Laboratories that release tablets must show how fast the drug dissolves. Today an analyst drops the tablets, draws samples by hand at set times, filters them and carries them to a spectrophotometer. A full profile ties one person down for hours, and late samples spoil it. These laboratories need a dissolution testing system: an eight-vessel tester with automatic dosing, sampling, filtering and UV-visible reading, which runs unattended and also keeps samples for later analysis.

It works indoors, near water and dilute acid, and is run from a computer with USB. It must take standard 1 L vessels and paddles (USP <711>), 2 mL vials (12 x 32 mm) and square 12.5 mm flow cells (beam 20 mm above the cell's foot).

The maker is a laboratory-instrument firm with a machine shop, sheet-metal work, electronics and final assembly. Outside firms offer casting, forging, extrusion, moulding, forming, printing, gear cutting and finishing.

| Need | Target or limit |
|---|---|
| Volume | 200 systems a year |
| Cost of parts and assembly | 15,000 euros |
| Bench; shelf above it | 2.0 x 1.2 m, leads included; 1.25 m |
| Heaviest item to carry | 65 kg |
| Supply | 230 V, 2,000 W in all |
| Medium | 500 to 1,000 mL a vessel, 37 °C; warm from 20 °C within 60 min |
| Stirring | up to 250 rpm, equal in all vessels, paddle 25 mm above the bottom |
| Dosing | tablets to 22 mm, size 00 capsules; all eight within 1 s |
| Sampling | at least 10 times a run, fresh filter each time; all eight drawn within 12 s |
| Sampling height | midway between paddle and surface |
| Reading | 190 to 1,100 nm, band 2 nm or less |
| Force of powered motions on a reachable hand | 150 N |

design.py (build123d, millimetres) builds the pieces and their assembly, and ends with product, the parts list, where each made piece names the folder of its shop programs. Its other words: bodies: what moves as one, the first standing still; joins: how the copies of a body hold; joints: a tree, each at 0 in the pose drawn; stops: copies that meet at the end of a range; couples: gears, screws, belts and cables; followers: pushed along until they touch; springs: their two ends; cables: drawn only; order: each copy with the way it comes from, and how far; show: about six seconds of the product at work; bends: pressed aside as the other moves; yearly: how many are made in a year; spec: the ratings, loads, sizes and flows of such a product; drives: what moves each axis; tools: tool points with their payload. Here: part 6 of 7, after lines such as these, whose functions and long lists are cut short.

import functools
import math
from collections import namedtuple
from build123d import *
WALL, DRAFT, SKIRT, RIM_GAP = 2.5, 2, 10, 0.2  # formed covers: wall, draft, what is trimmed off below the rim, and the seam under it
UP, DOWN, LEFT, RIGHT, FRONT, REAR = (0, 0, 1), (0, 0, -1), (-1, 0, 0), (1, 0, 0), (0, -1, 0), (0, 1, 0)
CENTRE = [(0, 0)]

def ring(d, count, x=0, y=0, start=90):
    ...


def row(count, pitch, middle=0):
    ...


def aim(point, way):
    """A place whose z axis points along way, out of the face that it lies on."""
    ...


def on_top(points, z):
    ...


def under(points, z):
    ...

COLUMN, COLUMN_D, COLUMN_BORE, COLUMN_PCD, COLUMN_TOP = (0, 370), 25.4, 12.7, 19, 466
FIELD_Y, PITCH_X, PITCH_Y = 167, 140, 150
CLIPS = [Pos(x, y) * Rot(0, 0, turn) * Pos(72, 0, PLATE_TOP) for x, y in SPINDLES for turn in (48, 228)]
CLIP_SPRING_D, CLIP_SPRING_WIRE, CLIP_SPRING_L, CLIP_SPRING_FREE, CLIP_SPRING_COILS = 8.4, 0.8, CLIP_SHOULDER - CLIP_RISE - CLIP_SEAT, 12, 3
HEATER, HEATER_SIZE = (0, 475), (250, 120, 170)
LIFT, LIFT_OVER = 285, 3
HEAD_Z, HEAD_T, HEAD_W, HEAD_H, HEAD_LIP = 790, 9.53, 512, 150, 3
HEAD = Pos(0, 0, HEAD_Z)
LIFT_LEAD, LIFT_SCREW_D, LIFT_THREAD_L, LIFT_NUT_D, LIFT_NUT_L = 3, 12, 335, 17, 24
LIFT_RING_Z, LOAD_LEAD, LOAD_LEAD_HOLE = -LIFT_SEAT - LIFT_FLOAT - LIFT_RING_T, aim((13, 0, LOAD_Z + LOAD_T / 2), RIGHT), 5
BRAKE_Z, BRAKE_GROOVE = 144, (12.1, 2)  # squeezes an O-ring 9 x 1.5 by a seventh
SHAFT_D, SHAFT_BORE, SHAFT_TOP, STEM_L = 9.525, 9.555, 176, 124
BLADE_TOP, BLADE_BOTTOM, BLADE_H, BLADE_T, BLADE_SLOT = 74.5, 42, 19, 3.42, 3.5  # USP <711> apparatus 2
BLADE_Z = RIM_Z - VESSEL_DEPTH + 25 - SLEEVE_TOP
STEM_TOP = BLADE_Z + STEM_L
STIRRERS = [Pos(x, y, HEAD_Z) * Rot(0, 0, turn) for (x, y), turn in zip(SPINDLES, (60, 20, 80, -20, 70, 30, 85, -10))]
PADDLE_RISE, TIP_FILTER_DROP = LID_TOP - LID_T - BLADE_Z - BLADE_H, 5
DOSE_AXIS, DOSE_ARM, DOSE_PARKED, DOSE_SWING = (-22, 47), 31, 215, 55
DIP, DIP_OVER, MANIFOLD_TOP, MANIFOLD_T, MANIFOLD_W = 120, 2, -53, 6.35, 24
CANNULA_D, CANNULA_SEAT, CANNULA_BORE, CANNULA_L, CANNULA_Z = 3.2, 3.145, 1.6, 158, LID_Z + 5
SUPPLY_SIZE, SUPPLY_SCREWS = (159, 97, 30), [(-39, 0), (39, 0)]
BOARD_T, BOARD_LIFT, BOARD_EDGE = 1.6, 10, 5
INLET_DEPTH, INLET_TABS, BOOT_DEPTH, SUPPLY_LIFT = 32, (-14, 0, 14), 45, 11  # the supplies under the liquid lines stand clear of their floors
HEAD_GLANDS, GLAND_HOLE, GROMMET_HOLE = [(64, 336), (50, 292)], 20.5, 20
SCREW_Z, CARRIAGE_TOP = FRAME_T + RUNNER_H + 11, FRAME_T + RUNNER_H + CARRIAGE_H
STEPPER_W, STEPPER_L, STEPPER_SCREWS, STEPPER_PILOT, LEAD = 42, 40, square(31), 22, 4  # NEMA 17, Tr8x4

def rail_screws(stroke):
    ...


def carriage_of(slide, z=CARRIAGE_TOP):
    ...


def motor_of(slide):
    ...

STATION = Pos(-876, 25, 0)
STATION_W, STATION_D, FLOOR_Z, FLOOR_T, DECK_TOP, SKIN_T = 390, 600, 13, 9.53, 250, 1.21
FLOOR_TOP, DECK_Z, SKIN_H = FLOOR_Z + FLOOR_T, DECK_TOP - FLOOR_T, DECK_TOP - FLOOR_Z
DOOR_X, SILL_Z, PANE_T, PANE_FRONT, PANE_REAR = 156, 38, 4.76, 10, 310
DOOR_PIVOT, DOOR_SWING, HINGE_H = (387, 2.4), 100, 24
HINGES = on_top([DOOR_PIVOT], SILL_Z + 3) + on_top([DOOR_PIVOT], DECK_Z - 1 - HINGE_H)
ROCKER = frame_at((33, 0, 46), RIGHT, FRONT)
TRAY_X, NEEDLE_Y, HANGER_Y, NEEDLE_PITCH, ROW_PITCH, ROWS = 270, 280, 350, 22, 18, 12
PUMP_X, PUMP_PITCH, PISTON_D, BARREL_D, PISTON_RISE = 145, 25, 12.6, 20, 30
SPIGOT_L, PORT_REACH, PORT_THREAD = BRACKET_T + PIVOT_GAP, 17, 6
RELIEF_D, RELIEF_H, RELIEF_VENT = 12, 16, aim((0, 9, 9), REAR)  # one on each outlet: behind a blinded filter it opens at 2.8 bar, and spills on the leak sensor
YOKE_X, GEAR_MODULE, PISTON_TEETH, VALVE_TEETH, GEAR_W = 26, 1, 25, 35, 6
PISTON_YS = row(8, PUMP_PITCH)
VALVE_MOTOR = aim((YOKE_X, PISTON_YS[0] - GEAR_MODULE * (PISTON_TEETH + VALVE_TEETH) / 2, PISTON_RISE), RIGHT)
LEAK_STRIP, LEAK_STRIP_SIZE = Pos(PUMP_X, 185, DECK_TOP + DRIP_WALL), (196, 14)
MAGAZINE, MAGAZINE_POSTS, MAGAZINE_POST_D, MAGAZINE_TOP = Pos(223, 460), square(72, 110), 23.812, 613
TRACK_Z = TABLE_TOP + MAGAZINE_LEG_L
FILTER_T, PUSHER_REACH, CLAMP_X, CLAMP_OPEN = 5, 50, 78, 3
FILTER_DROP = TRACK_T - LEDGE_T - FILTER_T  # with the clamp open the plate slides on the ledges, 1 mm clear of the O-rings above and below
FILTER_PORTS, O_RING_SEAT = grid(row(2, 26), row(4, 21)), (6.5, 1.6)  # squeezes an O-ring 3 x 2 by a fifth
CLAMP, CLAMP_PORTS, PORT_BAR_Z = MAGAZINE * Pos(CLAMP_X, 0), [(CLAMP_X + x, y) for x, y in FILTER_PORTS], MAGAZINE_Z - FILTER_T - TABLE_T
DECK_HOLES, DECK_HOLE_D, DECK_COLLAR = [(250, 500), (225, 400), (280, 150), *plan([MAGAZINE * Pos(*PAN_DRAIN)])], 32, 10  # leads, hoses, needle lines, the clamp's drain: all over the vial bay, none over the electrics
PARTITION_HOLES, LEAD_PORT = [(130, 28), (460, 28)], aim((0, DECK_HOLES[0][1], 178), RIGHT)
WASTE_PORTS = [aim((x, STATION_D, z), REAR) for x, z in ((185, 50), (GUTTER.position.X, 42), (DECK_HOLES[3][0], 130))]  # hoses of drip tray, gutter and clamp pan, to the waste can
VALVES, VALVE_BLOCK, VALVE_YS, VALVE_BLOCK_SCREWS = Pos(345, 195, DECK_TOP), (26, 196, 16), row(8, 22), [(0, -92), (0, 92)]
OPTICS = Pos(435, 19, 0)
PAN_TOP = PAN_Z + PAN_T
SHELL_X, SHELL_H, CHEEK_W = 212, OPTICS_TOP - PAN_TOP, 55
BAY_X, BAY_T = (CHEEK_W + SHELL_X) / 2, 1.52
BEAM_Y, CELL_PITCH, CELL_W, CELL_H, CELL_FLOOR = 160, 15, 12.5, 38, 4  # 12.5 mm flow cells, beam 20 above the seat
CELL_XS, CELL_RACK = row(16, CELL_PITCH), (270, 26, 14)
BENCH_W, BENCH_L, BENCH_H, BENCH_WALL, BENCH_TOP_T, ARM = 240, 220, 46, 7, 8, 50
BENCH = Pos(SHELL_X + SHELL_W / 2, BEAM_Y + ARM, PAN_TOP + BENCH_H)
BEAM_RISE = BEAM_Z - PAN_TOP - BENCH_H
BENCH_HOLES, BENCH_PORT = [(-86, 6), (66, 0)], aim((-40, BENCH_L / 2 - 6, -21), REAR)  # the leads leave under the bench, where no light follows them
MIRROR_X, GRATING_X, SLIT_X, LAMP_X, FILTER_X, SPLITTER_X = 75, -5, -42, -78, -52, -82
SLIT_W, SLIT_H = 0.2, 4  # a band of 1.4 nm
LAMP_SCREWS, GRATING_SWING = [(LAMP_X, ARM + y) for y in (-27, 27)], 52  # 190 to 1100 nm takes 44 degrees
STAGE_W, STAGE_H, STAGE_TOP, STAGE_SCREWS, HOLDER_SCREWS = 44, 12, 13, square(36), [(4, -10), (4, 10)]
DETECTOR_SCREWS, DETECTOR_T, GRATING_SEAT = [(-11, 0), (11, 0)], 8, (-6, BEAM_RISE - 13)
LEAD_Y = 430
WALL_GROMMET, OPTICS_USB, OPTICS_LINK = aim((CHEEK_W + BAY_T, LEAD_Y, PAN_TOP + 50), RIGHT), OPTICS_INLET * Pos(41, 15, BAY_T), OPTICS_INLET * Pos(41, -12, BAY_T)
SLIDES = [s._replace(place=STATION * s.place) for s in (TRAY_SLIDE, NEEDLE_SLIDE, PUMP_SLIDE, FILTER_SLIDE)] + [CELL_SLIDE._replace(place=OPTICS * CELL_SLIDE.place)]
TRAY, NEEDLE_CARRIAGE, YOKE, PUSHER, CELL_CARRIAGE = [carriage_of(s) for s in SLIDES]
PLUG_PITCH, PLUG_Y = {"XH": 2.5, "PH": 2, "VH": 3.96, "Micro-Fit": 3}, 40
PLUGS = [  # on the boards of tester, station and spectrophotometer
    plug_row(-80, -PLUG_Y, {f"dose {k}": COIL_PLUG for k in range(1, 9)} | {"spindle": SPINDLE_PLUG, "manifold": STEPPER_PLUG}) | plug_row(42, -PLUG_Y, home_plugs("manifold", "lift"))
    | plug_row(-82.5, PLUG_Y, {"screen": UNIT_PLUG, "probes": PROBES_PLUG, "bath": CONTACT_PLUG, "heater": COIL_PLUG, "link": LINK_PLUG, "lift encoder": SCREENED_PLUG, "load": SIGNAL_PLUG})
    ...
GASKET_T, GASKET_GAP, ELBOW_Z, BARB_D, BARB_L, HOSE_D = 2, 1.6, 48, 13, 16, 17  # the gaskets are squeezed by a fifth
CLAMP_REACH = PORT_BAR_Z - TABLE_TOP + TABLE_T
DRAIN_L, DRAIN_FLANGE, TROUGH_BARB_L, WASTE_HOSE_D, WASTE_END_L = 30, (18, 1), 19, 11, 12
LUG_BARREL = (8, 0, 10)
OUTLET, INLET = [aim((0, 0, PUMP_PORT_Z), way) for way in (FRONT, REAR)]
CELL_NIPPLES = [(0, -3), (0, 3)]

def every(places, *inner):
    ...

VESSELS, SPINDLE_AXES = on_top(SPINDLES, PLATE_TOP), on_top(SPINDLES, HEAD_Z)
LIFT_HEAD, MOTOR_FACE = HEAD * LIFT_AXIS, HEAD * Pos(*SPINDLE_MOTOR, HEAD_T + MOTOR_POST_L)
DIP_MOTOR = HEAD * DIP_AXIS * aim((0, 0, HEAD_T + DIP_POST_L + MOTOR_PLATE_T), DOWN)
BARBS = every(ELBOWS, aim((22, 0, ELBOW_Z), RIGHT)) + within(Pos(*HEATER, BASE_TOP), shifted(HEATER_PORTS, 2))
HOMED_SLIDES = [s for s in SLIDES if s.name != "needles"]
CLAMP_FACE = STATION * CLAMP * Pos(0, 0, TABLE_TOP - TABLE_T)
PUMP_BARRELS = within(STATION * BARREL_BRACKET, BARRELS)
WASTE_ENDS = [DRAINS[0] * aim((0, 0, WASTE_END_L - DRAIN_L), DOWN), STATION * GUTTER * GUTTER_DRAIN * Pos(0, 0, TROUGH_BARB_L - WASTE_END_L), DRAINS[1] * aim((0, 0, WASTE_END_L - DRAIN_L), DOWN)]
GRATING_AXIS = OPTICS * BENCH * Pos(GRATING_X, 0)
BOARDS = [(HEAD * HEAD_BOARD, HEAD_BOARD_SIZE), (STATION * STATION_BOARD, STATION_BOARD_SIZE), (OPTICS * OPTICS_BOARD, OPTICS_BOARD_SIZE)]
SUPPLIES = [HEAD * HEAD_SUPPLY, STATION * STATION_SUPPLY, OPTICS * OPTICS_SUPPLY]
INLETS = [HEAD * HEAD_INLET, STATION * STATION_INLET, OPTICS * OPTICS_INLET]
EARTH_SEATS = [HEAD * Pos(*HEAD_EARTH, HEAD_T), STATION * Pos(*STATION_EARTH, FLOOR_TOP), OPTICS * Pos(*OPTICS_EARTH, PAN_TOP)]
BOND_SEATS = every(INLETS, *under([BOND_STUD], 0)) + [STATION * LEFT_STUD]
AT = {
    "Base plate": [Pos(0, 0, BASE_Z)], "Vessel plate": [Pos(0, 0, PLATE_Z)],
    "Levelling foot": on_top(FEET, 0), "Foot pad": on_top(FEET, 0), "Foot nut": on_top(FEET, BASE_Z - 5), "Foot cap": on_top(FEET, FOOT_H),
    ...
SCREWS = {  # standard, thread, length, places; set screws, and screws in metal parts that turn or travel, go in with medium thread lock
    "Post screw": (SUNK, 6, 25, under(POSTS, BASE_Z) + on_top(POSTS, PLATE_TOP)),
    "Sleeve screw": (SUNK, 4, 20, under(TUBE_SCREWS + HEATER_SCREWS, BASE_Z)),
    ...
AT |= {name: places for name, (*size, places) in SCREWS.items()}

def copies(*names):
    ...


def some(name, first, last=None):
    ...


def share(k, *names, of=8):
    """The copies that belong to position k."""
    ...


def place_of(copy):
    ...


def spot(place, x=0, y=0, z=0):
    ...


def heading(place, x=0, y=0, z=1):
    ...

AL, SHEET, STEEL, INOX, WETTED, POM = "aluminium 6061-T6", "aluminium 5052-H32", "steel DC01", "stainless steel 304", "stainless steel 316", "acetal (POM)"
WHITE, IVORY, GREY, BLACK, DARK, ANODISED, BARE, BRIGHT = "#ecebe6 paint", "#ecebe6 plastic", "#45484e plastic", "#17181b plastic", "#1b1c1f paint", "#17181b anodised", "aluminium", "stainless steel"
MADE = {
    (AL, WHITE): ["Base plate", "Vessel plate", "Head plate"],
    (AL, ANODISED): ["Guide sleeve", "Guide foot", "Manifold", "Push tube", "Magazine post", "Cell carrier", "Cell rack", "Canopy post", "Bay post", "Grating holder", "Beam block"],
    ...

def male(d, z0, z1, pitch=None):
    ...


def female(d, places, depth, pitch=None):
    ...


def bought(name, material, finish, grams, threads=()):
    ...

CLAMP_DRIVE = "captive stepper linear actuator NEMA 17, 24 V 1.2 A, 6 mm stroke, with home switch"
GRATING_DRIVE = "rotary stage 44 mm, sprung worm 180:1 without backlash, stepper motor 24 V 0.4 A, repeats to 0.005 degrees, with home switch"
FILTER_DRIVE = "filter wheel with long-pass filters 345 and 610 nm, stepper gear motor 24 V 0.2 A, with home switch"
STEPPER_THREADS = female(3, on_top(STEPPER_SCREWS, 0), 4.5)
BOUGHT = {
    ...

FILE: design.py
    "Bin insert": bought("flanged press-in insert M4, knurled", "brass C360", "brass", 1, female(4, on_top(CENTRE, 2.5), 4.8)),
    "Hatch insert": bought("flanged press-in insert M4, knurled", "brass C360", "brass", 1, female(4, on_top(CENTRE, 2.5), 4.8)),
    "Clamp actuator": bought(CLAMP_DRIVE, AL, "dark grey paint", 290, STEPPER_THREADS), "Clamp plunger": bought(CLAMP_DRIVE, INOX, BRIGHT, 12, male(4, CLAMP_REACH, CLAMP_REACH + 5)),
    "Power button": bought("lit push button M16x1, 24 V", "PA6", BLACK, 14, male(16, 0, -14, 1)), "Button nut": bought("panel nut M16x1", "brass C360", "nickel", 3, female(16, on_top(CENTRE, 3), 3, 1)),
    "Flow cell": bought("quartz flow cell, 10 mm path", "glass", "#202228 plastic", 13),
    "Ball plunger": bought("spring plunger M3 x 7 with acetal ball", INOX, BRIGHT, 0.3, male(3, (CELL_W - CELL_RACK[1]) / 2 + 0.4, (CELL_W - CELL_RACK[1]) / 2 + 7.4)),
    "Slit": bought(f"precision slit {SLIT_W} x {SLIT_H}", INOX, "blackened steel", 0.5), "Lens": bought("plano-convex quartz lens 25.4, f 40", "glass", "clear", 5),
    "Flash lamp": bought("xenon flash lamp module 24 V 5 W", AL, "dark grey paint", 170),
    "Concave mirror": bought("concave mirror 25.4, aluminised", "glass", "chrome", 7), "Beam splitter": bought("quartz beam splitter 24 x 20", "glass", "clear", 2),
    "Detector": bought("UV silicon photodiode sensor 10 x 10 in a holder, screened lead", AL, DARK, 9), "Detector nut": {"bought": "ISO4032 M3"}, "Grating": bought("plane grating 1200 lines/mm", "glass", "chrome", 10),
    "Grating stage": bought(GRATING_DRIVE, AL, DARK, 110), "Grating table": bought(GRATING_DRIVE, "phosphor bronze", "bronze", 60, female(3, on_top(HOLDER_SCREWS, STAGE_TOP), 6.5)),
    "Filter wheel case": bought(FILTER_DRIVE, AL, DARK, 95), "Filter wheel": bought(FILTER_DRIVE, AL, DARK, 18),
    "Mirror mount": bought("kinematic mirror mount 25.4 with two lockable adjusters, 0.25 mm a turn", AL, ANODISED, 75),
    "Lamp seal": bought("black adhesive foam ring 30 x 13 x 11", "foam", "black rubber", 1), "Wall seal": bought("black adhesive foam strip 3 x 10", "foam", "black rubber", 1),
}
PLANNED = {"Paddle stem": male(6, STEM_L + 2, STEM_L + 10), "Paddle shaft": female(6, under(CENTRE, STEM_TOP), 12)}
PIECES = {name: {"folder": name.lower().replace(" ", "_"), "material": material, "finish": finish} | ({"threads": PLANNED[name]} if name in PLANNED else {}) for (material, finish), names in MADE.items() for name in names}
PIECES["Centring ring"]["flexible"] = True
PIECES |= BOUGHT | {name: {"bought": f"{standard} M{d}x{length}"} for name, (standard, d, length, places) in SCREWS.items()}

EIGHT = range(1, 9)
SLIDE_SCREWS = ["Long lead screw-1", "Short lead screw-1", "Short lead screw-2", "Short lead screw-3", "Long lead screw-2"]
SLIDE_FRAMES = [c.replace("lead screw", "frame") for c in SLIDE_SCREWS]
SLIDE_RAILS = [c.replace("lead screw", "rail") for c in SLIDE_SCREWS]
SLIDE_LOADS = [
    copies("Tray carrier", "Vial tray", "Vial", "Tray screw", "Rinse trough", "Trough screw") + some("Trough barb", 1) + some("Locating peg", 1, 2),
    copies("Needle bar", "Needle") + share(1, "Carriage screw", of=4),
    copies("Pump yoke", "Valve motor", "Valve motor screw", "Stub bar", "Stub bush", "Stub bar screw") + ["Home sensor-5", "Sensor nut-5"] + share(2, "Carriage screw", of=4),
    copies("Filter pusher") + share(3, "Carriage screw", of=4),
    copies("Cell carrier", "Cell rack", "Rack screw", "Ball plunger", "Flow cell") + share(4, "Carriage screw", of=4)]
BODIES = {
    "frame": ["Base plate-1"],
    **{f"clip {k + 1}": [c] for k, c in enumerate(copies("Vessel clip"))},
    "head": copies("Head plate", "Head cover", "Bulkhead", "Back panel", "Bezel", "Tester screen", "Guide rod", "Rod washer", "Rod screw", "Head panel screw", "Screen screw", "Lift block", "Lift steady", "Lift guard", "Lead bush", "Lift tube",
                   "Lift bearing outer ring", "Lift motor", "Head home sensor", "Head sensor nut", "Lift block screw", "Guard screw", "Lift motor screw", "Spindle housing", "Housing screw", "Bearing spacer", "Spindle bearing outer ring",
                   "Motor spacer", "Motor plate", "Spindle motor", "Motor screw", "Spacer screw", "Idler post", "Idler post screw", "Idler hub", "Idler screw", "Belt", "Evaporation cover", "Cover seal", "Cover hanger", "Hanger screw", "Lid screw",
                   "Dose solenoid", "Solenoid screw", "Manifold bush", "Bush circlip", "Stepper spacer", "Stepper plate", "Tester board", "Head supply screw", "Manifold stepper", "Stepper screw", "Load washer", "Lift support ring")
    + some("Cover block", 1, 4) + some("Block screw", 1, 4) + some("Stop screw", 1, 4) + some("Serrated washer", 1, 12) + some("Board spacer", 1, 6) + some("Board screw", 1, 6)
    + ["Power supply-1", "Mains inlet-1", "Inlet boot-1", "Earth screw-1", "Earth screw-4", "Earth lug-1", "Earth lug-4", "Earth nut-1"] + some("Housing circlip", 1, 8) + share(1, "Inlet screw", "Inlet nut", of=3) + share(1, "Cable gland", "Gland nut", of=2),
    "lift screw": copies("Lift screw", "Lift worm wheel", "Lift bearing inner ring", "Lift circlip"),
    "spindle motor": copies("Spindle motor rotor", "Motor pulley") + some("Pulley screw", 9),
    **{f"spindle {k}": share(k, "Spindle", "Spindle bearing inner ring", "Inner spacer", "Distance ring", "Spindle circlip", "Spindle pulley", "Shaft collar", "Collar screw", "Drive dog", "Shaft brake")
       + some("Pulley screw", k) for k in EIGHT},
    **{f"paddle {k}": share(k, "Paddle shaft", "Paddle stem", "Paddle blade", "Height ring", "Height screw") for k in EIGHT},
    **{f"idler {k + 1}": [c] for k, c in enumerate(copies("Idler roller"))},
    **{f"dose {k}": share(k, "Dose armature", "Dose post", "Dose pin", "Dose cup", "Dose shutter", "Dose screw") for k in EIGHT},
    "manifold": copies("Manifold", "Cannula holder", "Holder screw", "Cannula", "Line union", "Tip filter", "Thermistor probe", "Guide foot", "Guide screw", "Manifold rod", "Manifold washer", "Push tube", "Push tube screw")
    + some("Stop screw", 5, 6) + copies("Lead nut"),
    "manifold screw": copies("Manifold lead screw"),
    **{s.name: share(k + 1, "Rail block", "Carriage", "Flange nut", "Nut screw", of=5) + SLIDE_LOADS[k] for k, s in enumerate(SLIDES)},
    **{f"{s.name} screw": [c] for s, c in zip(SLIDES, SLIDE_SCREWS)},
    **{f"piston {k}": share(k, "Pump piston", "Universal joint", "Joint screw", "Drive stub", "Piston gear") + [copies("Flag screw", "Gear screw")[k - 1]] for k in EIGHT},
    "valve motor": copies("Valve motor rotor", "Valve gear") + some("Gear screw", 8),
    "filter clamp": copies("Clamp plunger", "Splash cap", "Port bar") + share(1, "Port seal", "Port fitting", of=2),
    "filter plate": copies("Filter plate"),  # it stays until the next one pushes it off
    "filter stack": copies("Filter stack"),
    "door": copies("Door", "Door handle", "Handle screw", "Hinge door leaf") + ["Door magnet-1"] + some("Hinge screw", 1, 6),
    "grating": copies("Grating table", "Grating holder", "Grating", "Grating screw"),
    "order filter": copies("Filter wheel"),
}


def joined(how, these, those):
    """Joins each of these to its one of those, which are shared out evenly."""
    return [[c, those[k * len(those) // len(these)], how] for k, c in enumerate(these)]


JOINS = [j for how, pairs in {
    "press": [("Foot cap", "Levelling foot"), ("Lift bearing inner ring", "Lift screw"), ("Stub bush", "Stub bar"), ("Inlet boot", "Mains inlet"), ("Splash cap", "Clamp plunger"),
              ("Dose pin", "Dose post"), ("Dose cup", "Dose post"), ("Dose shutter", "Dose pin"), ("Cover seal", "Evaporation cover"), ("Drive dog", "Shaft collar"), ("Clinch nut", "Partition"), ("Register pin", "Magazine plate"),
              ("Cannula", "Cannula holder"), ("Thermistor probe", "Cannula holder"), ("Line union", "Cannula"), ("Manifold bush", "Head plate"),
              ("Deck bushing", "Station deck"), ("Bin insert", "Hood"), ("Hatch insert", "Hood"), ("Wide grommet", "Partition"), ("Lead bush", "Lift guard"), ("Drain tap", "Drain hose")],
    "glue": [("Foot pad", "Levelling foot"), ("Lift tube", "Lift block"), ("Screen pod", "Hood"), ("Station screen", "Screen pod"), ("Front trim", "Optics shell"),
             ("Leak sensor", "Drip tray"), ("Cheek panel", "Cheek"), ("Grating", "Grating holder"), ("Slit", "Slit plate"), ("Wall seal", "Slit plate"), ("Lamp seal", "Slit plate"), ("Lens", "Beam block"), ("Beam splitter", "Beam block"),
             ("Concave mirror", "Mirror mount")],  # the station's screen is bonded into its pod, and is changed with it
    "snap": [("Spindle circlip", "Spindle"), ("Lift circlip", "Lift screw"), ("Bush circlip", "Manifold bush"), ("Power switch", "Left panel")],
    "weld": [("Paddle blade", "Paddle stem")],
    "clamp": [("Height ring", "Paddle shaft"), ("Centring ring", "Vessel"), ("Waste hose clip", "Waste hose end")],
    "rests": [("Centring ring", "Vessel plate"), ("Vial tray", "Tray carrier"), ("Vial", "Vial tray"), ("Flow cell", "Cell rack")],
}.items() for these, those in pairs for j in joined(how, copies(these), copies(those))]
JOINS += joined("glue", copies("Cover block"), copies("Bezel", "Hood", "Optics shell", "Cheek", "Changer cover")) + joined("glue", copies("Door magnet"), copies("Door", "Hood"))
JOINS += joined("press", copies("Tip filter"), copies("Cannula")[::2]) + joined("press", copies("Dip tube"), ["Bath union-1"]) + joined("press", copies("Drain hose"), ["Hose elbow-1"]) + joined("press", copies("Spindle bearing inner ring")[::2], copies("Spindle"))
JOINS += joined("clamp", copies("Hose clamp"), copies("Hose end") + 2 * copies("Drain hose"))
JOINS += joined("press", copies("Hose end"), some("Hose elbow", 2, 3) + 2 * copies("Heater circulator")) + joined("press", copies("Waste hose end"), ["Drain fitting-1", "Trough barb-2", "Drain fitting-2"])
JOINS += joined("press", copies("Grommet"), 2 * copies("Partition") + copies("Bay wall") + 3 * copies("Right panel"))
JOINS += joined("snap", copies("Housing circlip"), copies("Spindle housing", "Guide sleeve"))


def hinge(name, on, place, **more):
    return {"name": name, "type": "hinge", "on": on, "moves": name, "at": spot(place), "axis": heading(place), **more}


def slide(name, on, place, way, low, high, **more):
    return {"name": name, "type": "slide", "on": on, "moves": name, "at": spot(place), "axis": heading(place, *way), "range": [low, high], **more}


PADDLE_ENDS = [(CANNULA_Z - TIP_FILTER_DROP - BLADE_Z - BLADE_H, f"Tip filter-{k}") if k == 6 else (PADDLE_RISE, f"Evaporation cover-{k}") for k in EIGHT]
# The controller homes the needles first, moves the tray only while their switch says that they are up, and the filter pusher only while the clamp is open.
JOINTS = [
    *[hinge(f"clip {k}", "frame", p, holds_by=[f"Clip spring-{k}", f"Vessel clip-{k}"]) for k, p in enumerate(CLIPS, 1)],
    slide("lift", "frame", LIFT_HEAD, UP, -LIFT, LIFT_OVER) | {"moves": "head"}, hinge("lift screw", "head", LIFT_HEAD),
    *[hinge(f"spindle {k}", "head", SPINDLE_AXES[k - 1]) for k in EIGHT], hinge("spindle motor", "head", MOTOR_FACE),
    *[slide(f"paddle {k}", f"spindle {k}", STIRRERS[k - 1] * Pos(0, 0, BRAKE_Z), UP, 0, end, holds_by=[f"Shaft brake-{k}", f"Paddle shaft-{k}"]) for k, (end, _) in enumerate(PADDLE_ENDS, 1)],
    *[hinge(f"idler {k + 1}", "head", p) for k, p in enumerate(AT["Idler roller"])],
    *[hinge(f"dose {k}", "head", AT["Dose solenoid"][k - 1], range=[0, DOSE_SWING]) for k in EIGHT],
    slide("manifold", "head", AT["Push tube"][0], UP, -DIP, DIP_OVER), hinge("manifold screw", "head", DIP_MOTOR),
    *[slide(s.name, "frame", carriage_of(s, SCREW_Z), RIGHT, -s.at, s.stroke - s.at) for s in SLIDES], *[hinge(f"{s.name} screw", "frame", motor_of(s)) for s in SLIDES],
    *[hinge(f"piston {k}", "pump", AT["Pump piston"][k - 1], **({"range": [0, 180]} if k == 1 else {})) for k in EIGHT], hinge("valve motor", "pump", YOKE * VALVE_MOTOR),
    slide("filter clamp", "frame", CLAMP_FACE, UP, -CLAMP_OPEN, 0), slide("filter plate", "frame", AT["Filter plate"][0], UP, -FILTER_DROP, 0),
    slide("filter stack", "frame", AT["Filter stack"][0], UP, 0, MAGAZINE_TOP - TRACK_Z, loose=True),
    hinge("door", "frame", STATION * HINGES[0], range=[0, DOOR_SWING], holds_by=["Hinge door leaf-1", "Hinge jamb leaf-1"]),
    hinge("grating", "frame", GRATING_AXIS, range=[0, GRATING_SWING]),
    hinge("order filter", "frame", AT["Filter wheel"][0]),
]


def stop(joint, at, *between):
    return {"joint": joint, "at": at, "between": list(between)}


STOPS = [
    stop("lift", -LIFT, "Head plate-1", "Guide sleeve-1"), stop("lift", LIFT_OVER, "Rod washer-1", "Linear bushing-1"),
    *[s for k, (end, met) in enumerate(PADDLE_ENDS, 1) for s in (stop(f"paddle {k}", 0, f"Height ring-{k}", f"Shaft collar-{k}"), stop(f"paddle {k}", end, f"Paddle blade-{k}", met))],
    stop("manifold", -DIP, "Manifold washer-1", "Manifold bush-1"), stop("manifold", DIP_OVER, "Guide foot-1", "Manifold bush-1"),
    *[stop(s.name, end - s.at, f"Carriage-{k + 1}", SLIDE_FRAMES[k]) for k, s in enumerate(SLIDES) for end in (0, s.stroke)],
    stop("filter clamp", -CLAMP_OPEN, "Clamp plunger-1", "Clamp actuator-1"), stop("filter clamp", 0, "Port bar-1", "Filter plate-1"),
    stop("filter plate", -FILTER_DROP, "Filter plate-1", "Front filter rail-1"), stop("filter plate", 0, "Filter plate-1", "Magazine plate-1"),
    *[stop("door", end, "Hinge door leaf-1", "Hinge jamb leaf-1") for end in (0, DOOR_SWING)],
]


FOLLOWERS = [{"joint": "filter plate", "between": ["Filter plate-1", "Port bar-1"], "toward": -1}]
SPRINGS = [{"copy": c, "from": [f"clip {k}", spot(place_of(c))], "to": ["frame", spot(place_of(c), z=CLIP_SPRING_L)]} for k, c in enumerate(copies("Clip spring"), 1)]
BENDS = [list(pair) for pair in zip(copies("Cover seal"), copies("Vessel"))]


def screwed(joint, lead, screw_copy, nut, hand=-1):
    return {"follows": f"{joint} screw", "drive": joint, "ratio": hand * 360 / lead, "between": [screw_copy, nut], "unit": True}


def belted(joint, wheel, **more):
    return {"follows": joint, "drive": "spindle 1", "between": [wheel, "Spindle pulley-1"], "belt": "Belt-1", **more}

COUPLES = [
    screwed("lift", LIFT_LEAD, "Lift screw-1", "Lift nut-1", 1), screwed("manifold", LEAD, "Manifold lead screw-1", "Lead nut-1", 1),
    *[screwed(s.name, LEAD, SLIDE_SCREWS[k], f"Flange nut-{k + 1}") for k, s in enumerate(SLIDES)],
    belted("spindle motor", "Motor pulley-1"), *[belted(f"spindle {k}", f"Spindle pulley-{k}") for k in EIGHT[1:]], *[belted(f"idler {k + 1}", c, crossed=True) for k, c in enumerate(copies("Idler roller"))],
    {"follows": "valve motor", "drive": "piston 1", "ratio": -PISTON_TEETH / VALVE_TEETH, "between": ["Valve gear-1", "Piston gear-1"]},
    *[{"follows": f"piston {k}", "drive": f"piston {k - 1}", "ratio": -1, "between": [f"Piston gear-{k}", f"Piston gear-{k - 1}"]} for k in EIGHT[1:]],
]


def drive(joint, by, rated, peak, speed):
    return {"joint": joint, "by": by, "rated": rated, "peak": peak, "speed": speed}


STEP_PEAK, GENTLE_PEAK, DIP_PEAK = 180, 135, 120  # N from a stepper's screw at 1.2 A, at 0.9 A and at 0.8 A
DRIVES = [
    drive("lift", copies("Lift motor", "Lift worm wheel"), 600, 900, 15),  # the Tr12x3 screw locks itself; this force acts only upward
    drive("spindle 1", copies("Spindle motor", "Spindle motor rotor"), 1.5, 2.5, 1500),  # for all eight paddles, to 250 rpm
    drive("manifold", copies("Manifold stepper", "Manifold lead screw"), 100, DIP_PEAK, 30),
    *[drive(f"dose {k}", share(k, "Dose solenoid", "Dose armature"), 0.01, 0.02, 300) for k in EIGHT],
    *[drive(s.name, [f"Stepper-{k + 1}", SLIDE_SCREWS[k]], *rating) for k, (s, rating) in enumerate(zip(SLIDES, ((60, STEP_PEAK, 50), (130, STEP_PEAK, 25), (170, 200, 10), (60, GENTLE_PEAK, 40), (60, GENTLE_PEAK, 50))))],
    drive("piston 1", copies("Valve motor", "Valve motor rotor"), 0.8, 1.1, 180),  # for all eight pistons
    drive("filter clamp", copies("Clamp actuator", "Clamp plunger"), 150, 200, 5),
    drive("grating", copies("Grating stage", "Grating table"), 0.1, 0.2, 20),
    drive("order filter", copies("Filter wheel case", "Filter wheel"), 0.01, 0.02, 360),
]


def cable(d, finish, frame, *stops):
    """Runs through stops with round corners. A place is a terminal, left along its z axis; (x, y, z) is a corner in frame; a name is the body that holds what follows."""
    body, corners = "frame", []
    for s in stops:
        if isinstance(s, str):
            body = s
        elif isinstance(s, Location):
            corners += [(body, (s * Pos(0, 0, z)).position) for z in ((4.5 * d, 0) if corners else (0, 4.5 * d))]
        else:
            corners.append((body, (frame * Pos(*s)).position))
    legs = [b - a for (_, a), (_, b) in zip(corners, corners[1:])]
    through = [(*corners[0], legs[0])]
    for k, ((body, p), a, b) in enumerate(zip(corners[1:], legs, legs[1:])):
        cut = min(12 * d, a.length * (0.48 if k else 0.95), b.length * (0.48 if k < len(legs) - 2 else 0.95))
        through += [(body, p - a.normalized() * cut, a), (body, p + b.normalized() * cut, b)]
    through.append((*corners[-1], legs[-1]))
    return {"d": d, "finish": finish, "through": [[body, [round(v, 2) for v in p], [round(v, 4) for v in way.normalized()]] for body, p, way in through]}


def plug(board, name, side=0):
    """The top of a plug: its middle, or with side -1 or 1 the first or second pin of a pair."""
    x, y, kind = PLUGS[board][name]
    return BOARDS[board][0] * Pos(x + side * PLUG_PITCH[kind.series] / 2, y, BOARD_T + 7)


def over(frame, place, z):
    """The corner above a terminal, at height z in frame."""
    return (*spot(frame.inverse() * place)[:2], z)


def terminal(copy, point, way):
    return place_of(copy) * aim(point, way)


def stepper_plug(k, name="Stepper"):
    return terminal(f"{name}-{k}", (-STEPPER_W / 2 - 5, 0, 4.5 - STEPPER_L), LEFT)


def sensor_tail(k):
    return terminal(f"Home sensor-{k}", (0, 0, 24), UP)


LEAD_GREY, LEAD_BLACK, TUBING, BROWN, BLUE, GREEN, RED = "#55585c plastic", "black rubber", "#e6e6e0 plastic", "#6b3d1e plastic", "#2050b0 plastic", "#5aa02c plastic", "#c0281e plastic"


def to_board(board, name, d, *stops, z=90):
    """A lead that ends by coming down from height z on its plug."""
    frame = (HEAD, STATION, OPTICS)[board]
    return cable(d, LEAD_GREY, frame, "frame" if board else "head", *stops, over(frame, plug(board, name), z), plug(board, name))


def pair(board, name, start, *corners, z=90):
    """Red and black flying leads that run side by side, and end on the two pins of a plug."""
    frame = (HEAD, STATION, OPTICS)[board]
    return [cable(1.3, finish, frame, "frame" if board else "head", start * Pos(side, 0), *[(x + side, y + side, h) for x, y, h in corners], over(frame, pin, z), pin)
            for finish, side in ((RED, -0.7), (LEAD_BLACK, 0.7)) for pin in [plug(board, name, math.copysign(1, side))]]


def supply_wiring(k, z, *way, switch=None):
    """Live, neutral and earth from the inlet to the supply, by way of the corners given, and 24 V on to the board."""
    frame, body = (HEAD, STATION, OPTICS)[k], "frame" if k else "head"
    live, neutral, earth, minus, plus = [SUPPLIES[k] * Pos(7 - SUPPLY_SIZE[0] / 2, y, 14) for y in (36, 26, 16, -16, -30)]
    tabs = [(INLETS[k] * aim((x, 0, -INLET_DEPTH), DOWN), spot(frame.inverse() * INLETS[k], x, 0, -BOOT_DEPTH - 15)) for x in INLET_TABS]
    stud, bond = every([EARTH_SEATS[k], BOND_SEATS[k]], Pos(LUG_BARREL))
    wire = lambda finish, *stops: cable(2.2, finish, frame, body, *stops)
    lane = lambda rise: [(x, y, h + rise) for x, y, h in way]
    feed = [wire(BROWN, *tabs[0], *switch[0]), wire(BROWN, *switch[1], over(frame, live, z), live)] if switch else [wire(BROWN, *tabs[0], *lane(3), over(frame, live, z), live)]
    return feed + [wire(BLUE, *tabs[2], *lane(0), over(frame, neutral, z), neutral), wire(GREEN, *tabs[1], spot(frame.inverse() * bond, 0, 0, BOOT_DEPTH + 5), bond), wire(GREEN, bond, stud), wire(GREEN, stud, *lane(-3), over(frame, earth, z), earth),
                   *[wire(finish, end, over(frame, end, z + 10), over(frame, p, z + 10), p) for finish, end, p in ((RED, plus, plug(k, "power", 1)), (LEAD_BLACK, minus, plug(k, "power", -1)))]]


def cord(start, body="frame"):
    """A mains cord from the back of a unit down to the bench."""
    x, y, z = spot(start)
    return cable(7, LEAD_BLACK, Pos(), body, start, "frame", (x, y + 70, 3.5), (x + 60, y + 170, 3.5))


# Supply rails. Each unit has a fused, switched mains inlet (230 V) and its own 24 V 6.5 A supply; each board makes 5 V 1 A for its controller and sensors.
# Tester, 24 V 5 A: lift motor 2.5 A (H-bridge with current limit, plugs "lift", "lift encoder", "lift home"), spindle motor 2.5 A (own driver, speed and tacho on "spindle"; it rests while the lift runs),
#   manifold stepper ("manifold", "manifold home"), eight solenoids 0.25 A ("dose"), screen; 5 V: load washer ("load"), eight thermistors ("probes"), bath probe, heater enable. The heater has its own cord, 230 V 4.8 A.
#   The load washer's comparator blocks the bridge's down input without the controller, which then backs the head off. The drivers of filter pusher and cell changer are set to 0.9 A, at which they stall at about 135 N, and the manifold's to 0.8 A, for about 120 N.
# Station, 24 V 4 A: six steppers 0.8 to 1.2 A, two at a time, each with a driver and a home switch; diverter valves 0.8 A; screen. The switches of door and hood, in series, disable the drivers. The front rocker lies in the live core.
#   The leak sensor ("leak") stops the run when a relief valve spills; so does a delivery stroke that doesn't end on the pump's home switch.
# Spectrophotometer, 24 V 1.5 A: steppers of changer, grating and order filter, each with a home switch; flash lamp 0.2 A, lit button; 5 V: the gated integrators of two detectors, USB.
# The computer on that USB socket reaches station and tester over one RS-485 line ("link"). There is no stop button: the screens stop a run, and the inlet switches cut all drives.
SIDE_LANE, WORLD = -245, Pos()
ROCKER_TABS = [STATION * ROCKER * aim((x, 0, -17.1), DOWN) for x in (-3, 3)]
TESTER_LEADS = [
    cord(INLETS[0] * Pos(-8, 0, 3), "head"), cord(AT["Heater circulator"][0] * aim((80, HEATER_SIZE[1] / 2, 120), REAR)), *supply_wiring(0, 70, (40, 500, 72)),
    *[lead for k, tail in enumerate(every(AT["Dose solenoid"], Pos(0, -9, 18)), 1) for x, y, z in [over(HEAD, tail, 49 + 2.6 * k)] for lead in pair(0, f"dose {k}", tail, (x, y, z), (SIDE_LANE, y, z), (SIDE_LANE, 385, z), z=z + 12)],
    to_board(0, "screen", 4, terminal("Tester screen-1", (0, -10, 0), DOWN), (-40, 64, 78), (SIDE_LANE, 64, 78), (SIDE_LANE, 460, 78), z=78),
    to_board(0, "spindle", 4.5, terminal("Spindle motor-1", (0, 28.5, -40), REAR), (-135, 385, 80), z=85),
    to_board(0, "manifold", 4, stepper_plug(1, "Manifold stepper"), (-44, 390, 135), z=120),
    to_board(0, "manifold home", 3, terminal("Head home sensor-2", (0, 0, 60), UP), (-105, 190, 78), (-40, 195, 78), (-40, 390, 75), z=75),
    to_board(0, "lift home", 3, terminal("Head home sensor-1", (0, 0, 60), UP), (180, 392, 95), z=95),
    to_board(0, "load", 3, LIFT_HEAD * LOAD_LEAD, (44, COLUMN[1], -8), (48, 350, -55), (HEAD_GLANDS[1][0] - 4, HEAD_GLANDS[1][1] + 3, -55), (HEAD_GLANDS[1][0] - 4, HEAD_GLANDS[1][1] + 3, 125), z=125),
    *[to_board(0, name, d, terminal("Lift motor-1", (x, 128, 25), REAR), (x - 25, 530, 70), z=z) for name, d, x, z in (("lift", 4.5, -6, 80), ("lift encoder", 3.5, 6, 90))],
]
HEAD_EXIT, PROBE_EXIT = HEAD_GLANDS
PROBE_KNOT, SAMPLE_KNOT, RETURN_KNOT = (22, 205, -22), (14, 262, -42), (-14, 262, -42)
GATHER_X = 20  # the lines cross to the rear on the right of the push tube, where no dose cup stands under them
HANGING_LEADS = [
    to_board(0, "probes", 6, "manifold", PROBE_KNOT, (22, 220, -22), "head", (-10, PROBE_EXIT[1], -125), (*PROBE_EXIT, -125), (*PROBE_EXIT, 137), (20, 390, 125), z=105),
    to_board(0, "bath", 3, "frame", AT["Bath probe"][0] * Pos(0, 0, 7), (90, 325, -380), "head", (HEAD_EXIT[0] + 4, HEAD_EXIT[1] - 2, -90), (HEAD_EXIT[0] + 4, HEAD_EXIT[1] - 2, 100), z=100),
    to_board(0, "heater", 4, "frame", AT["Heater circulator"][0] * aim((40, HEATER_SIZE[1] / 2, 140), REAR), (40, 615, -560), (40, 610, -450), (60, 400, -400), "head", (HEAD_EXIT[0], HEAD_EXIT[1] + 4, -90), (HEAD_EXIT[0], HEAD_EXIT[1] + 4, 110), z=110),
    cable(6, LEAD_BLACK, WORLD, "head", plug(0, "link"), over(WORLD, plug(0, "link"), HEAD_Z + 120), (HEAD_EXIT[0] - 4, HEAD_EXIT[1] - 2, HEAD_Z + 120), (HEAD_EXIT[0] - 4, HEAD_EXIT[1] - 2, HEAD_Z - 90),
          "frame", (90, 450, 340), (90, 640, 330), (-300, 720, 3), (-760, 720, 3), spot(AT["Cable gland"][2], 4, 0, 80), spot(AT["Cable gland"][2], 4, 0, -70), over(WORLD, plug(1, "link"), 150), plug(1, "link")),
]


def from_deck(k):
    """Down through the deck's hole for leads, round a drip loop and through the partition, each lead in its own place."""
    (u, v), (x, y), z = ring(19, 17)[k], DECK_HOLES[0], FLOOR_TOP + LEAD_PORT.position.Z
    return (x - 45, y + v, DECK_TOP + 40), (x + u, y + v, DECK_TOP + 40), (x + u, y + v, z - 45), (DOOR_X + 40, y + v, z - 45), (DOOR_X + 40, y + v, z + u), (DOOR_X - 50, y + v, z + u)


def from_bay(hole, dy=0):
    y, z = PARTITION_HOLES[hole]
    return (DOOR_X + 25, y + dy, FLOOR_TOP + z), (DOOR_X - 24, y + dy, FLOOR_TOP + z)


LEFT_LANE, RIGHT_LANE = [(22, 310, 268), (45, 470, 280)], [(300, 425, 288), (205, 445, 290)]
STATION_LEADS = [
    cord(INLETS[1] * Pos(-8, 0, 3)), *supply_wiring(1, 90, (60, 490, 95), switch=([(45, 500, 105), (36, 120, 95), (40, 60, 60), ROCKER_TABS[0]], [ROCKER_TABS[1], (46, 60, 60), (42, 120, 100), (36, 340, 100)])),
    cable(2.2, GREEN, STATION, *every([BOND_SEATS[3], EARTH_SEATS[1]], Pos(LUG_BARREL))),
    to_board(1, "tray", 4, stepper_plug(1), *from_bay(1), (135, 400, 110), z=110), to_board(1, "tray home", 2.5, sensor_tail(1), (215, 100, 52), *from_bay(0), (130, 130, 90)),
    to_board(1, "needles", 4, stepper_plug(2), (312, 375, 300), *RIGHT_LANE, *from_deck(0), z=120),
    to_board(1, "needles home", 2.5, terminal("Needle home sensor-1", (0, 0, 60), UP), (190, 330, 288), (185, 460, 288), *from_deck(1), z=125),
    to_board(1, "pump", 4, stepper_plug(3), (92, 475, 285), (100, 525, 285), *from_deck(2), z=115),
    to_board(1, "pump home", 2.5, sensor_tail(2), (100, 248, 282), (30, 260, 276), *LEFT_LANE, *from_deck(3), z=100),
    to_board(1, "filter pusher", 4, stepper_plug(4), (62, 422, 320), (70, 480, 290), *from_deck(4), z=125),
    to_board(1, "filter pusher home", 2.5, sensor_tail(3), (270, 420, 378), (262, 374, 372), (262, 374, 292), (255, 430, 288), RIGHT_LANE[1], *from_deck(5), z=105),
    *[to_board(1, name, d, terminal("Clamp actuator-1", (y, -STEPPER_W / 2, -30), FRONT), (290 + y, 420, 288), RIGHT_LANE[1], *from_deck(k), z=z) for name, d, y, k, z in (("clamp", 4, -4, 6, 130), ("clamp home", 2.5, 4, 7, 110))],
    *[to_board(1, name, 3, "pump", terminal("Valve motor-1", (0, y, 58), UP), (22 + y / 2, 216, 280), "frame", *LEFT_LANE, *from_deck(k), z=z) for name, y, k, z in (("valve", -4, 8, 135), ("valve encoder", 4, 9, 115))],
    to_board(1, "valve home", 2.5, "pump", sensor_tail(5), "frame", (66, 400, 268), (70, 470, 280), *from_deck(10), z=110),
    to_board(1, "leak", 2.5, terminal("Leak sensor-1", (10 - LEAK_STRIP_SIZE[0] / 2, 0, 3), UP), (48, 255, 272), *LEFT_LANE, *from_deck(12), z=100),
    # the screen's lead lies loose round the deck, long enough to lift the hood off and unplug it
    to_board(1, "screen", 4, terminal("Station screen-1", (0, 0, -WALL - 9), DOWN), (272, 85, 290), (335, 45, 268), (376, 95, 272), (378, 330, 276), (345, 425, 285), RIGHT_LANE[1], *from_deck(11), z=95),
    cable(3, LEAD_GREY, STATION, terminal("USB socket-1", (0, 0, -14), DOWN), (290, 88, 295), terminal("Station screen-1", (4.5, 0, -WALL - 9), DOWN)),
    *pair(1, "diverter", terminal("Diverter valves-1", (0, VALVE_YS[-1] + 9.5, 36), REAR), (342, 422, 292), *RIGHT_LANE, *from_deck(13), z=90),
    *pair(1, "door", terminal("Door switch-1", (0, 0, 24), UP), (150, 35, 275), (22, 35, 275), *LEFT_LANE, *from_deck(14), z=105),
    *pair(1, "hood", terminal("Door switch-2", (0, 0, 24), UP), LEFT_LANE[1], *from_deck(15), z=110),
    cable(6, LEAD_BLACK, WORLD, plug(1, "link on"), over(WORLD, plug(1, "link on"), 160), spot(AT["Cable gland"][2], -4, 0, -80), spot(AT["Cable gland"][2], -4, 0, 100), (-720, 790, 3), (660, 700, 3), OPTICS * OPTICS_LINK * Pos(0, 0, 1)),
]


def into_shell(y):
    return (SHELL_X - 30, y, PAN_TOP + 9), (SHELL_X + 20, y, PAN_TOP + 9), (SHELL_X + 20, y, PAN_TOP + 90)


def under_bench(hole, k):
    """Down through one of the bench's holes and out through its rim."""
    (u, v), (x, y), (px, py, pz) = ring(9, 6)[k], BENCH_HOLES[hole], BENCH_PORT.position
    return [spot(BENCH, *p) for p in ((x + u, y + v, 12), (x + u, y + v, -BENCH_TOP_T), (x + u, y + v, pz + v - 14), (px + u, py - 45, pz + v), (px + u, py + 26, pz + v), (px + u, py + 26, 45))][hole:]


OPTICS_LEADS = [
    cord(INLETS[2] * Pos(-8, 0, 3)), *supply_wiring(2, 90, (335, 490, 85)),
    to_board(2, "cell changer", 4, stepper_plug(5), (92, 365, 40), (104, 385, 40), (104, LEAD_Y + 5, 40), *into_shell(LEAD_Y + 5), z=110),
    to_board(2, "cell changer home", 2.5, sensor_tail(4), (154, -16, 60), (154.5, 8, 60), (162, 18, 58), (165, 70, 45), (165, 400, 45), *into_shell(LEAD_Y - 5), z=105),
    to_board(2, "sample", 3, terminal("Detector-1", (0, 0, DETECTOR_T), UP), (30, LEAD_Y, PAN_TOP + 50), (80, LEAD_Y, PAN_TOP + 50), *into_shell(LEAD_Y), z=100),
    to_board(2, "reference", 3, terminal("Detector-2", (0, 8, 4), REAR), spot(BENCH, SPLITTER_X - 6, 0, 53), *under_bench(0, 1), z=110),
    to_board(2, "lamp", 4, terminal("Flash lamp-1", (-8, -21, 38), FRONT), *under_bench(0, 3)[1:], z=115),
    *[to_board(2, name, 2.5, terminal("Filter wheel case-1", (-26, 17, BEAM_RISE + z), LEFT), spot(BENCH, -88, 2, BEAM_RISE + z - 4), *under_bench(0, k)[1:], z=120) for name, z, k in (("order filter", 3, 2), ("order filter home", -3, 0))],
    *[to_board(2, name, 3, terminal("Grating stage-1", (STAGE_W / 2 + 34, y, 13), RIGHT), *under_bench(1, k), z=105) for name, y, k in (("grating", -2, 4), ("grating home", 2, 5))],
    to_board(2, "button", 3, terminal("Power button-1", (0, 0, -14), DOWN), (436, 70, 155), (425, 345, 155), z=125),
    to_board(2, "usb", 4, terminal("USB socket-2", (0, 0, -14), DOWN), (255, 520, 110), z=110),
    to_board(2, "link", 4, terminal("Link socket-1", (0, 0, -14), DOWN), (240, 522, 95), z=95),
]


def line(frame, *stops):
    return cable(1.6, TUBING, frame, *stops)


def gathered(top, z, knot):
    """From the top of a cannula or probe along the manifold to a bundle's start."""
    x, y, _ = over(HEAD, top, 0)
    lane = FIELD_Y + math.copysign(16, y - FIELD_Y)
    return ["manifold", top, (x, lane, z), (GATHER_X, lane, z), *([(GATHER_X, FIELD_Y + 30, z)] if y < FIELD_Y else []), (knot[0], knot[1] - 25, knot[2]), knot]


# Liquid: sample cannula, pump, relief valve, filter, diverter valve, then a needle, or the flow cell and the return cannula. Eight lines of 1.6 mm run together in each sleeve.
PUMP_KNOT, VALVE_KNOT, CELL_KNOTS = (300, 235, 290), (315, 300, 270), [(BAY_X + x, 95, 185) for x in (-5, 5)]
HOSE_PORT = lambda x, z: spot(AT["Cable gland"][3], x, 0, z)
IN_STATION = lambda *points: [spot(STATION, *p) for p in points]
LINES = [c for k, y in enumerate(VALVE_YS) for lane in [CLAMP.position.X + FILTER_PORTS[k][0] * (1 + k // 2 / 8) - 2] for c in (
    line(HEAD, *gathered(AT["Line union"][2 * k] * Pos(0, 0, 9), -22, SAMPLE_KNOT)), line(HEAD, *gathered(AT["Line union"][2 * k + 1] * Pos(0, 0, 9), -25, RETURN_KNOT)),
    cable(1.5, LEAD_BLACK, HEAD, *gathered(AT["Thermistor probe"][k] * Pos(0, 0, MANIFOLD_TOP - CANNULA_Z + 12), -28, PROBE_KNOT)[:-2], PROBE_KNOT),
    line(STATION, PUMP_BARRELS[k] * INLET * Pos(0, 0, PORT_REACH), (275, 160 + k, 303), (PUMP_KNOT[0], 195, PUMP_KNOT[2]), PUMP_KNOT),
    line(STATION, AT["Relief valve"][k] * Pos(0, 0, RELIEF_H), (lane, 200, 368), (lane, 385, 376), "filter clamp", AT["Port fitting"][k] * Pos(0, 0, 7)),
    line(STATION, AT["Relief valve"][k] * RELIEF_VENT, *[(PUMP_X + PISTON_YS[k] - math.copysign(PUMP_PITCH / 2, PISTON_YS[k] - 1), LEAK_STRIP.position.Y + k % 2 * 4, z) for z in (348, DECK_TOP + 8)]),
    line(STATION, AT["Port fitting"][k + 8] * Pos(0, 0, 7), (lane, 385, 438), (335 + 2 * k, 368, 428), (365, 360, 330), (374, VALVES.position.Y + y + 20, 266), terminal("Diverter valves-1", (VALVE_BLOCK[0] / 2, y, 8), RIGHT)),
    line(STATION, terminal("Diverter valves-1", (-VALVE_BLOCK[0] / 2, y + 4, 8), LEFT), (VALVE_KNOT[0], VALVE_KNOT[1] - 6, VALVE_KNOT[2]), VALVE_KNOT),
    line(STATION, terminal("Diverter valves-1", (-VALVE_BLOCK[0] / 2, y - 4, 8), LEFT), *[(*ring(12, 8, *DECK_HOLES[2])[k], z) for z in (282, 215)], (TRAY_X + row(8, NEEDLE_PITCH)[k], 190, 150),
         "needles", (TRAY_X + row(8, NEEDLE_PITCH)[k], 262, 194), AT["Needle"][k] * Pos(0, 0, 7)),
    *[line(OPTICS, "cell changer", AT["Flow cell"][k] * Pos(*nipple, CELL_H + 8), (*knot[:2], 165), knot) for nipple, knot in zip(CELL_NIPPLES, CELL_KNOTS)])]
SLEEVED = [
    cable(6, LEAD_BLACK, WORLD, "manifold", spot(HEAD, *SAMPLE_KNOT), spot(HEAD * Pos(0, 18), *SAMPLE_KNOT), "frame", (75, 470, 330), (60, 650, 340), (-330, 700, 3), (-620, 740, 3), HOSE_PORT(-3.5, 70), HOSE_PORT(-3.5, -60),
          *IN_STATION((DECK_HOLES[1][0] + 4, DECK_HOLES[1][1] - 4, 190), (DECK_HOLES[1][0] + 4, DECK_HOLES[1][1] - 4, 290), (PUMP_KNOT[0] + 2, 380, 290), PUMP_KNOT)),
    cable(6, LEAD_BLACK, WORLD, *IN_STATION(VALVE_KNOT, (VALVE_KNOT[0] - 5, 410, 286), (DECK_HOLES[1][0] - 2, DECK_HOLES[1][1] + 5, 286), (DECK_HOLES[1][0] - 2, DECK_HOLES[1][1] + 5, 190)), HOSE_PORT(3.5, -60), HOSE_PORT(3.5, 80),
          (-600, 760, 3), (330, 680, 3), (400, 560, 270), (545, 420, 275), "cell changer", spot(OPTICS, *CELL_KNOTS[0][:2], 265), spot(OPTICS, *CELL_KNOTS[0])),
    cable(6, LEAD_BLACK, WORLD, "cell changer", spot(OPTICS, *CELL_KNOTS[1]), spot(OPTICS, *CELL_KNOTS[1][:2], 255), "frame", (560, 440, 260), (300, 470, 315), (110, 490, 320), (-75, 470, 330),
          "manifold", spot(HEAD * Pos(0, 18), *RETURN_KNOT), spot(HEAD, *RETURN_KNOT)),
    *[cable(HOSE_D, "clear", WORLD, BARBS[k] * Pos(0, 0, BARB_L), corner, BARBS[k + 2] * Pos(0, 0, BARB_L)) for k, corner in ((1, (315, 405, 108)), (2, (-280, 425, 112)))],
    *[cable(WASTE_HOSE_D, "clear", STATION, end * Pos(0, 0, WASTE_END_L), *way, spot(port, z=60), (port.position.X, STATION_D + 170, 6)) for end, port, way in zip(WASTE_ENDS, WASTE_PORTS, (
        [(167, 350, 160), (167, 535, 140), spot(WASTE_PORTS[0], z=-45)], [], [(*DECK_HOLES[3], 140), spot(WASTE_PORTS[2], z=-30)]))],
]
CABLES = TESTER_LEADS + HANGING_LEADS + STATION_LEADS + OPTICS_LEADS + LINES + SLEEVED


def put(these, way=None, travel=45):
    """Steps that bring copies in along way, or else each along its own axis."""
    steps = {}
    for c in these:
        steps.setdefault(tuple(way or heading(place_of(c))), []).append(c)
    return [{"put": group, "from": list(along), "travel": travel} for along, group in steps.items()]


def fit(*names, way=None, travel=45):
    return [step for name in names for step in put(copies(name), way, travel)]


def group(name, first, steps, way, travel):
    return [{"group": name, "steps": [{"put": first}, *steps]}, {"put": [f"@{name}"], "from": list(way), "travel": travel}]


def sensor_in(j, travel=45):
    return put(some("Home sensor", j), travel=travel) + put(some("Sensor nut", j), travel=travel)


def slide_steps(k, way=None, travel=60, sensor=True):
    """A linear axis: rail in frame, frame on its seat, carriage with its nut, then the motor, which is turned into the nut and screwed on through the far wall."""
    s, n = SLIDES[k - 1], sum(len(rail_screws(t.stroke)) for t in SLIDES[:k - 1])
    out, back = heading(s.place), heading(s.place, *LEFT)
    rail_in = put([SLIDE_RAILS[k - 1], f"Rail block-{k}"], out, 60) + put(some("Rail screw", n + 1, n + len(rail_screws(s.stroke))))
    rail_in += [step for j, t in enumerate(HOMED_SLIDES, 1) if sensor and t.name == s.name for step in sensor_in(j)]
    return [*group(s.name, [SLIDE_FRAMES[k - 1]], rail_in, way or out, travel), *put(share(k, "Frame screw", of=5), travel=60),
            *group(f"{s.name} carriage", some("Carriage", k), put(some("Flange nut", k), back) + put(share(k, "Nut screw", of=5)), out, 45),
            *put([f"Stepper-{k}", SLIDE_SCREWS[k - 1]], back, s.stroke + 30), *put(share(k, "Slide motor screw", of=5), travel=8)]


def blocks_in(k, way):
    return put(share(k, "Cover block", of=5), way, 20)


def electrics(k, first, last):
    return put(some("Power supply", k)) + put(some("Earth lug", k)) + put(some("Earth screw", k)) + put(some("Board spacer", first, last)) + put(copies(("Tester board", "Station board", "Optics board")[k - 1])) + put(some("Board screw", first, last))


def stud_in(k):
    return put(some("Earth screw", k + 3)) + put(some("Earth lug", k + 3)) + put(some("Earth nut", k))


def inlet_in(k):
    return put(some("Mains inlet", k), heading(INLETS[k - 1], *DOWN), 10) + put(share(k, "Inlet screw", of=3)) + put(share(k, "Inlet nut", of=3)) + stud_in(k) + put(some("Inlet boot", k), heading(INLETS[k - 1], *DOWN), 30)


def glands_in(k):
    return put(share(k, "Cable gland", of=2)) + put(share(k, "Gland nut", of=2))


def panel_screws(first, last):
    return put(some("Serrated washer", first, last)) + put(some("Head panel screw", first, last))


def spindle_in(k):
    """The lower bearing is pressed on by its inner ring on the bench; all else slips on, and the whole slips into its housing."""
    lower, upper = [share(k, "Spindle bearing inner ring", "Spindle bearing outer ring")[j::2] for j in (0, 1)]
    return group(f"spindle {k}", some("Spindle", k), [step for these in (lower, some("Inner spacer", k), some("Bearing spacer", k), upper) for step in put(these, UP, 120)], UP, 95)


def hose_on(k):
    return put(some("Waste hose end", k), travel=15) + put(some("Waste hose clip", k), travel=15)


def pump_head_in(k):
    """A pump head gets its relief valve, joint and stub on the bench, and the stub slips into its bush."""
    steps = put(some("Relief valve", k), travel=10) + put(some("Universal joint", k), REAR, 10) + put(some("Drive stub", k), REAR, 10) + put(share(k, "Joint screw"), travel=8)
    return group(f"pump head {k}", share(k, "Pump piston", "Pump barrel"), steps, FRONT, 35)


def guide_in(k):
    """Each rod carries its circlip and bushing, and is screwed to the head while a key holds its stop screw."""
    return group(f"guide {k}", some("Guide rod", k), put(some("Linear bushing", k), DOWN, 80) + put(some("Rod washer", k)) + put(some("Stop screw", k)) + put(some("Housing circlip", 8 + k), travel=300), DOWN, 20)


STAND_STEPS = [
    {"put": ["Base plate-1"]},
    *[step for k in range(1, 5) for step in group(f"foot {k}", some("Levelling foot", k), put(some("Foot pad", k), DOWN) + put(some("Foot nut", k)), DOWN, 30)], *fit("Foot cap"),
    *fit("Corner post", "Guide sleeve", "Lift column", "Heater circulator"), *put(some("Post screw", 1, 4)), *fit("Sleeve screw"),
    *group("bath", ["Bath-1"], [step for k, p in enumerate(AT["Bath union"], 1) for step in put(some("Bath gasket", 2 * k - 1), heading(p, *DOWN), 20) + put(some("Bath union", k), heading(p, *DOWN), 25) + put(some("Bath gasket", 2 * k))]
           + fit("Dip tube", way=heading(AT["Dip tube"][0], *DOWN), travel=15) + fit("Vessel plate") + [step for c, way in zip(copies("Bath strip"), (REAR, REAR, FRONT, FRONT, LEFT, RIGHT)) for step in put([c], way)]
           + [step for c in copies("Bath screw") for step in put([c])] + fit("Hose elbow", "Drain hose") + put(some("Hose clamp", 5), travel=70) + put(some("Hose clamp", 6)) + fit("Drain tap"), UP, 430),
    *put(some("Post screw", 5, 8)), *fit("Hose end", travel=20), *put(some("Hose clamp", 1, 4), travel=20), *fit("Bath probe", travel=120), *fit("Centring ring"), *fit("Vessel", travel=190), *fit("Vessel clip", "Clip spring", "Clip screw"),
]
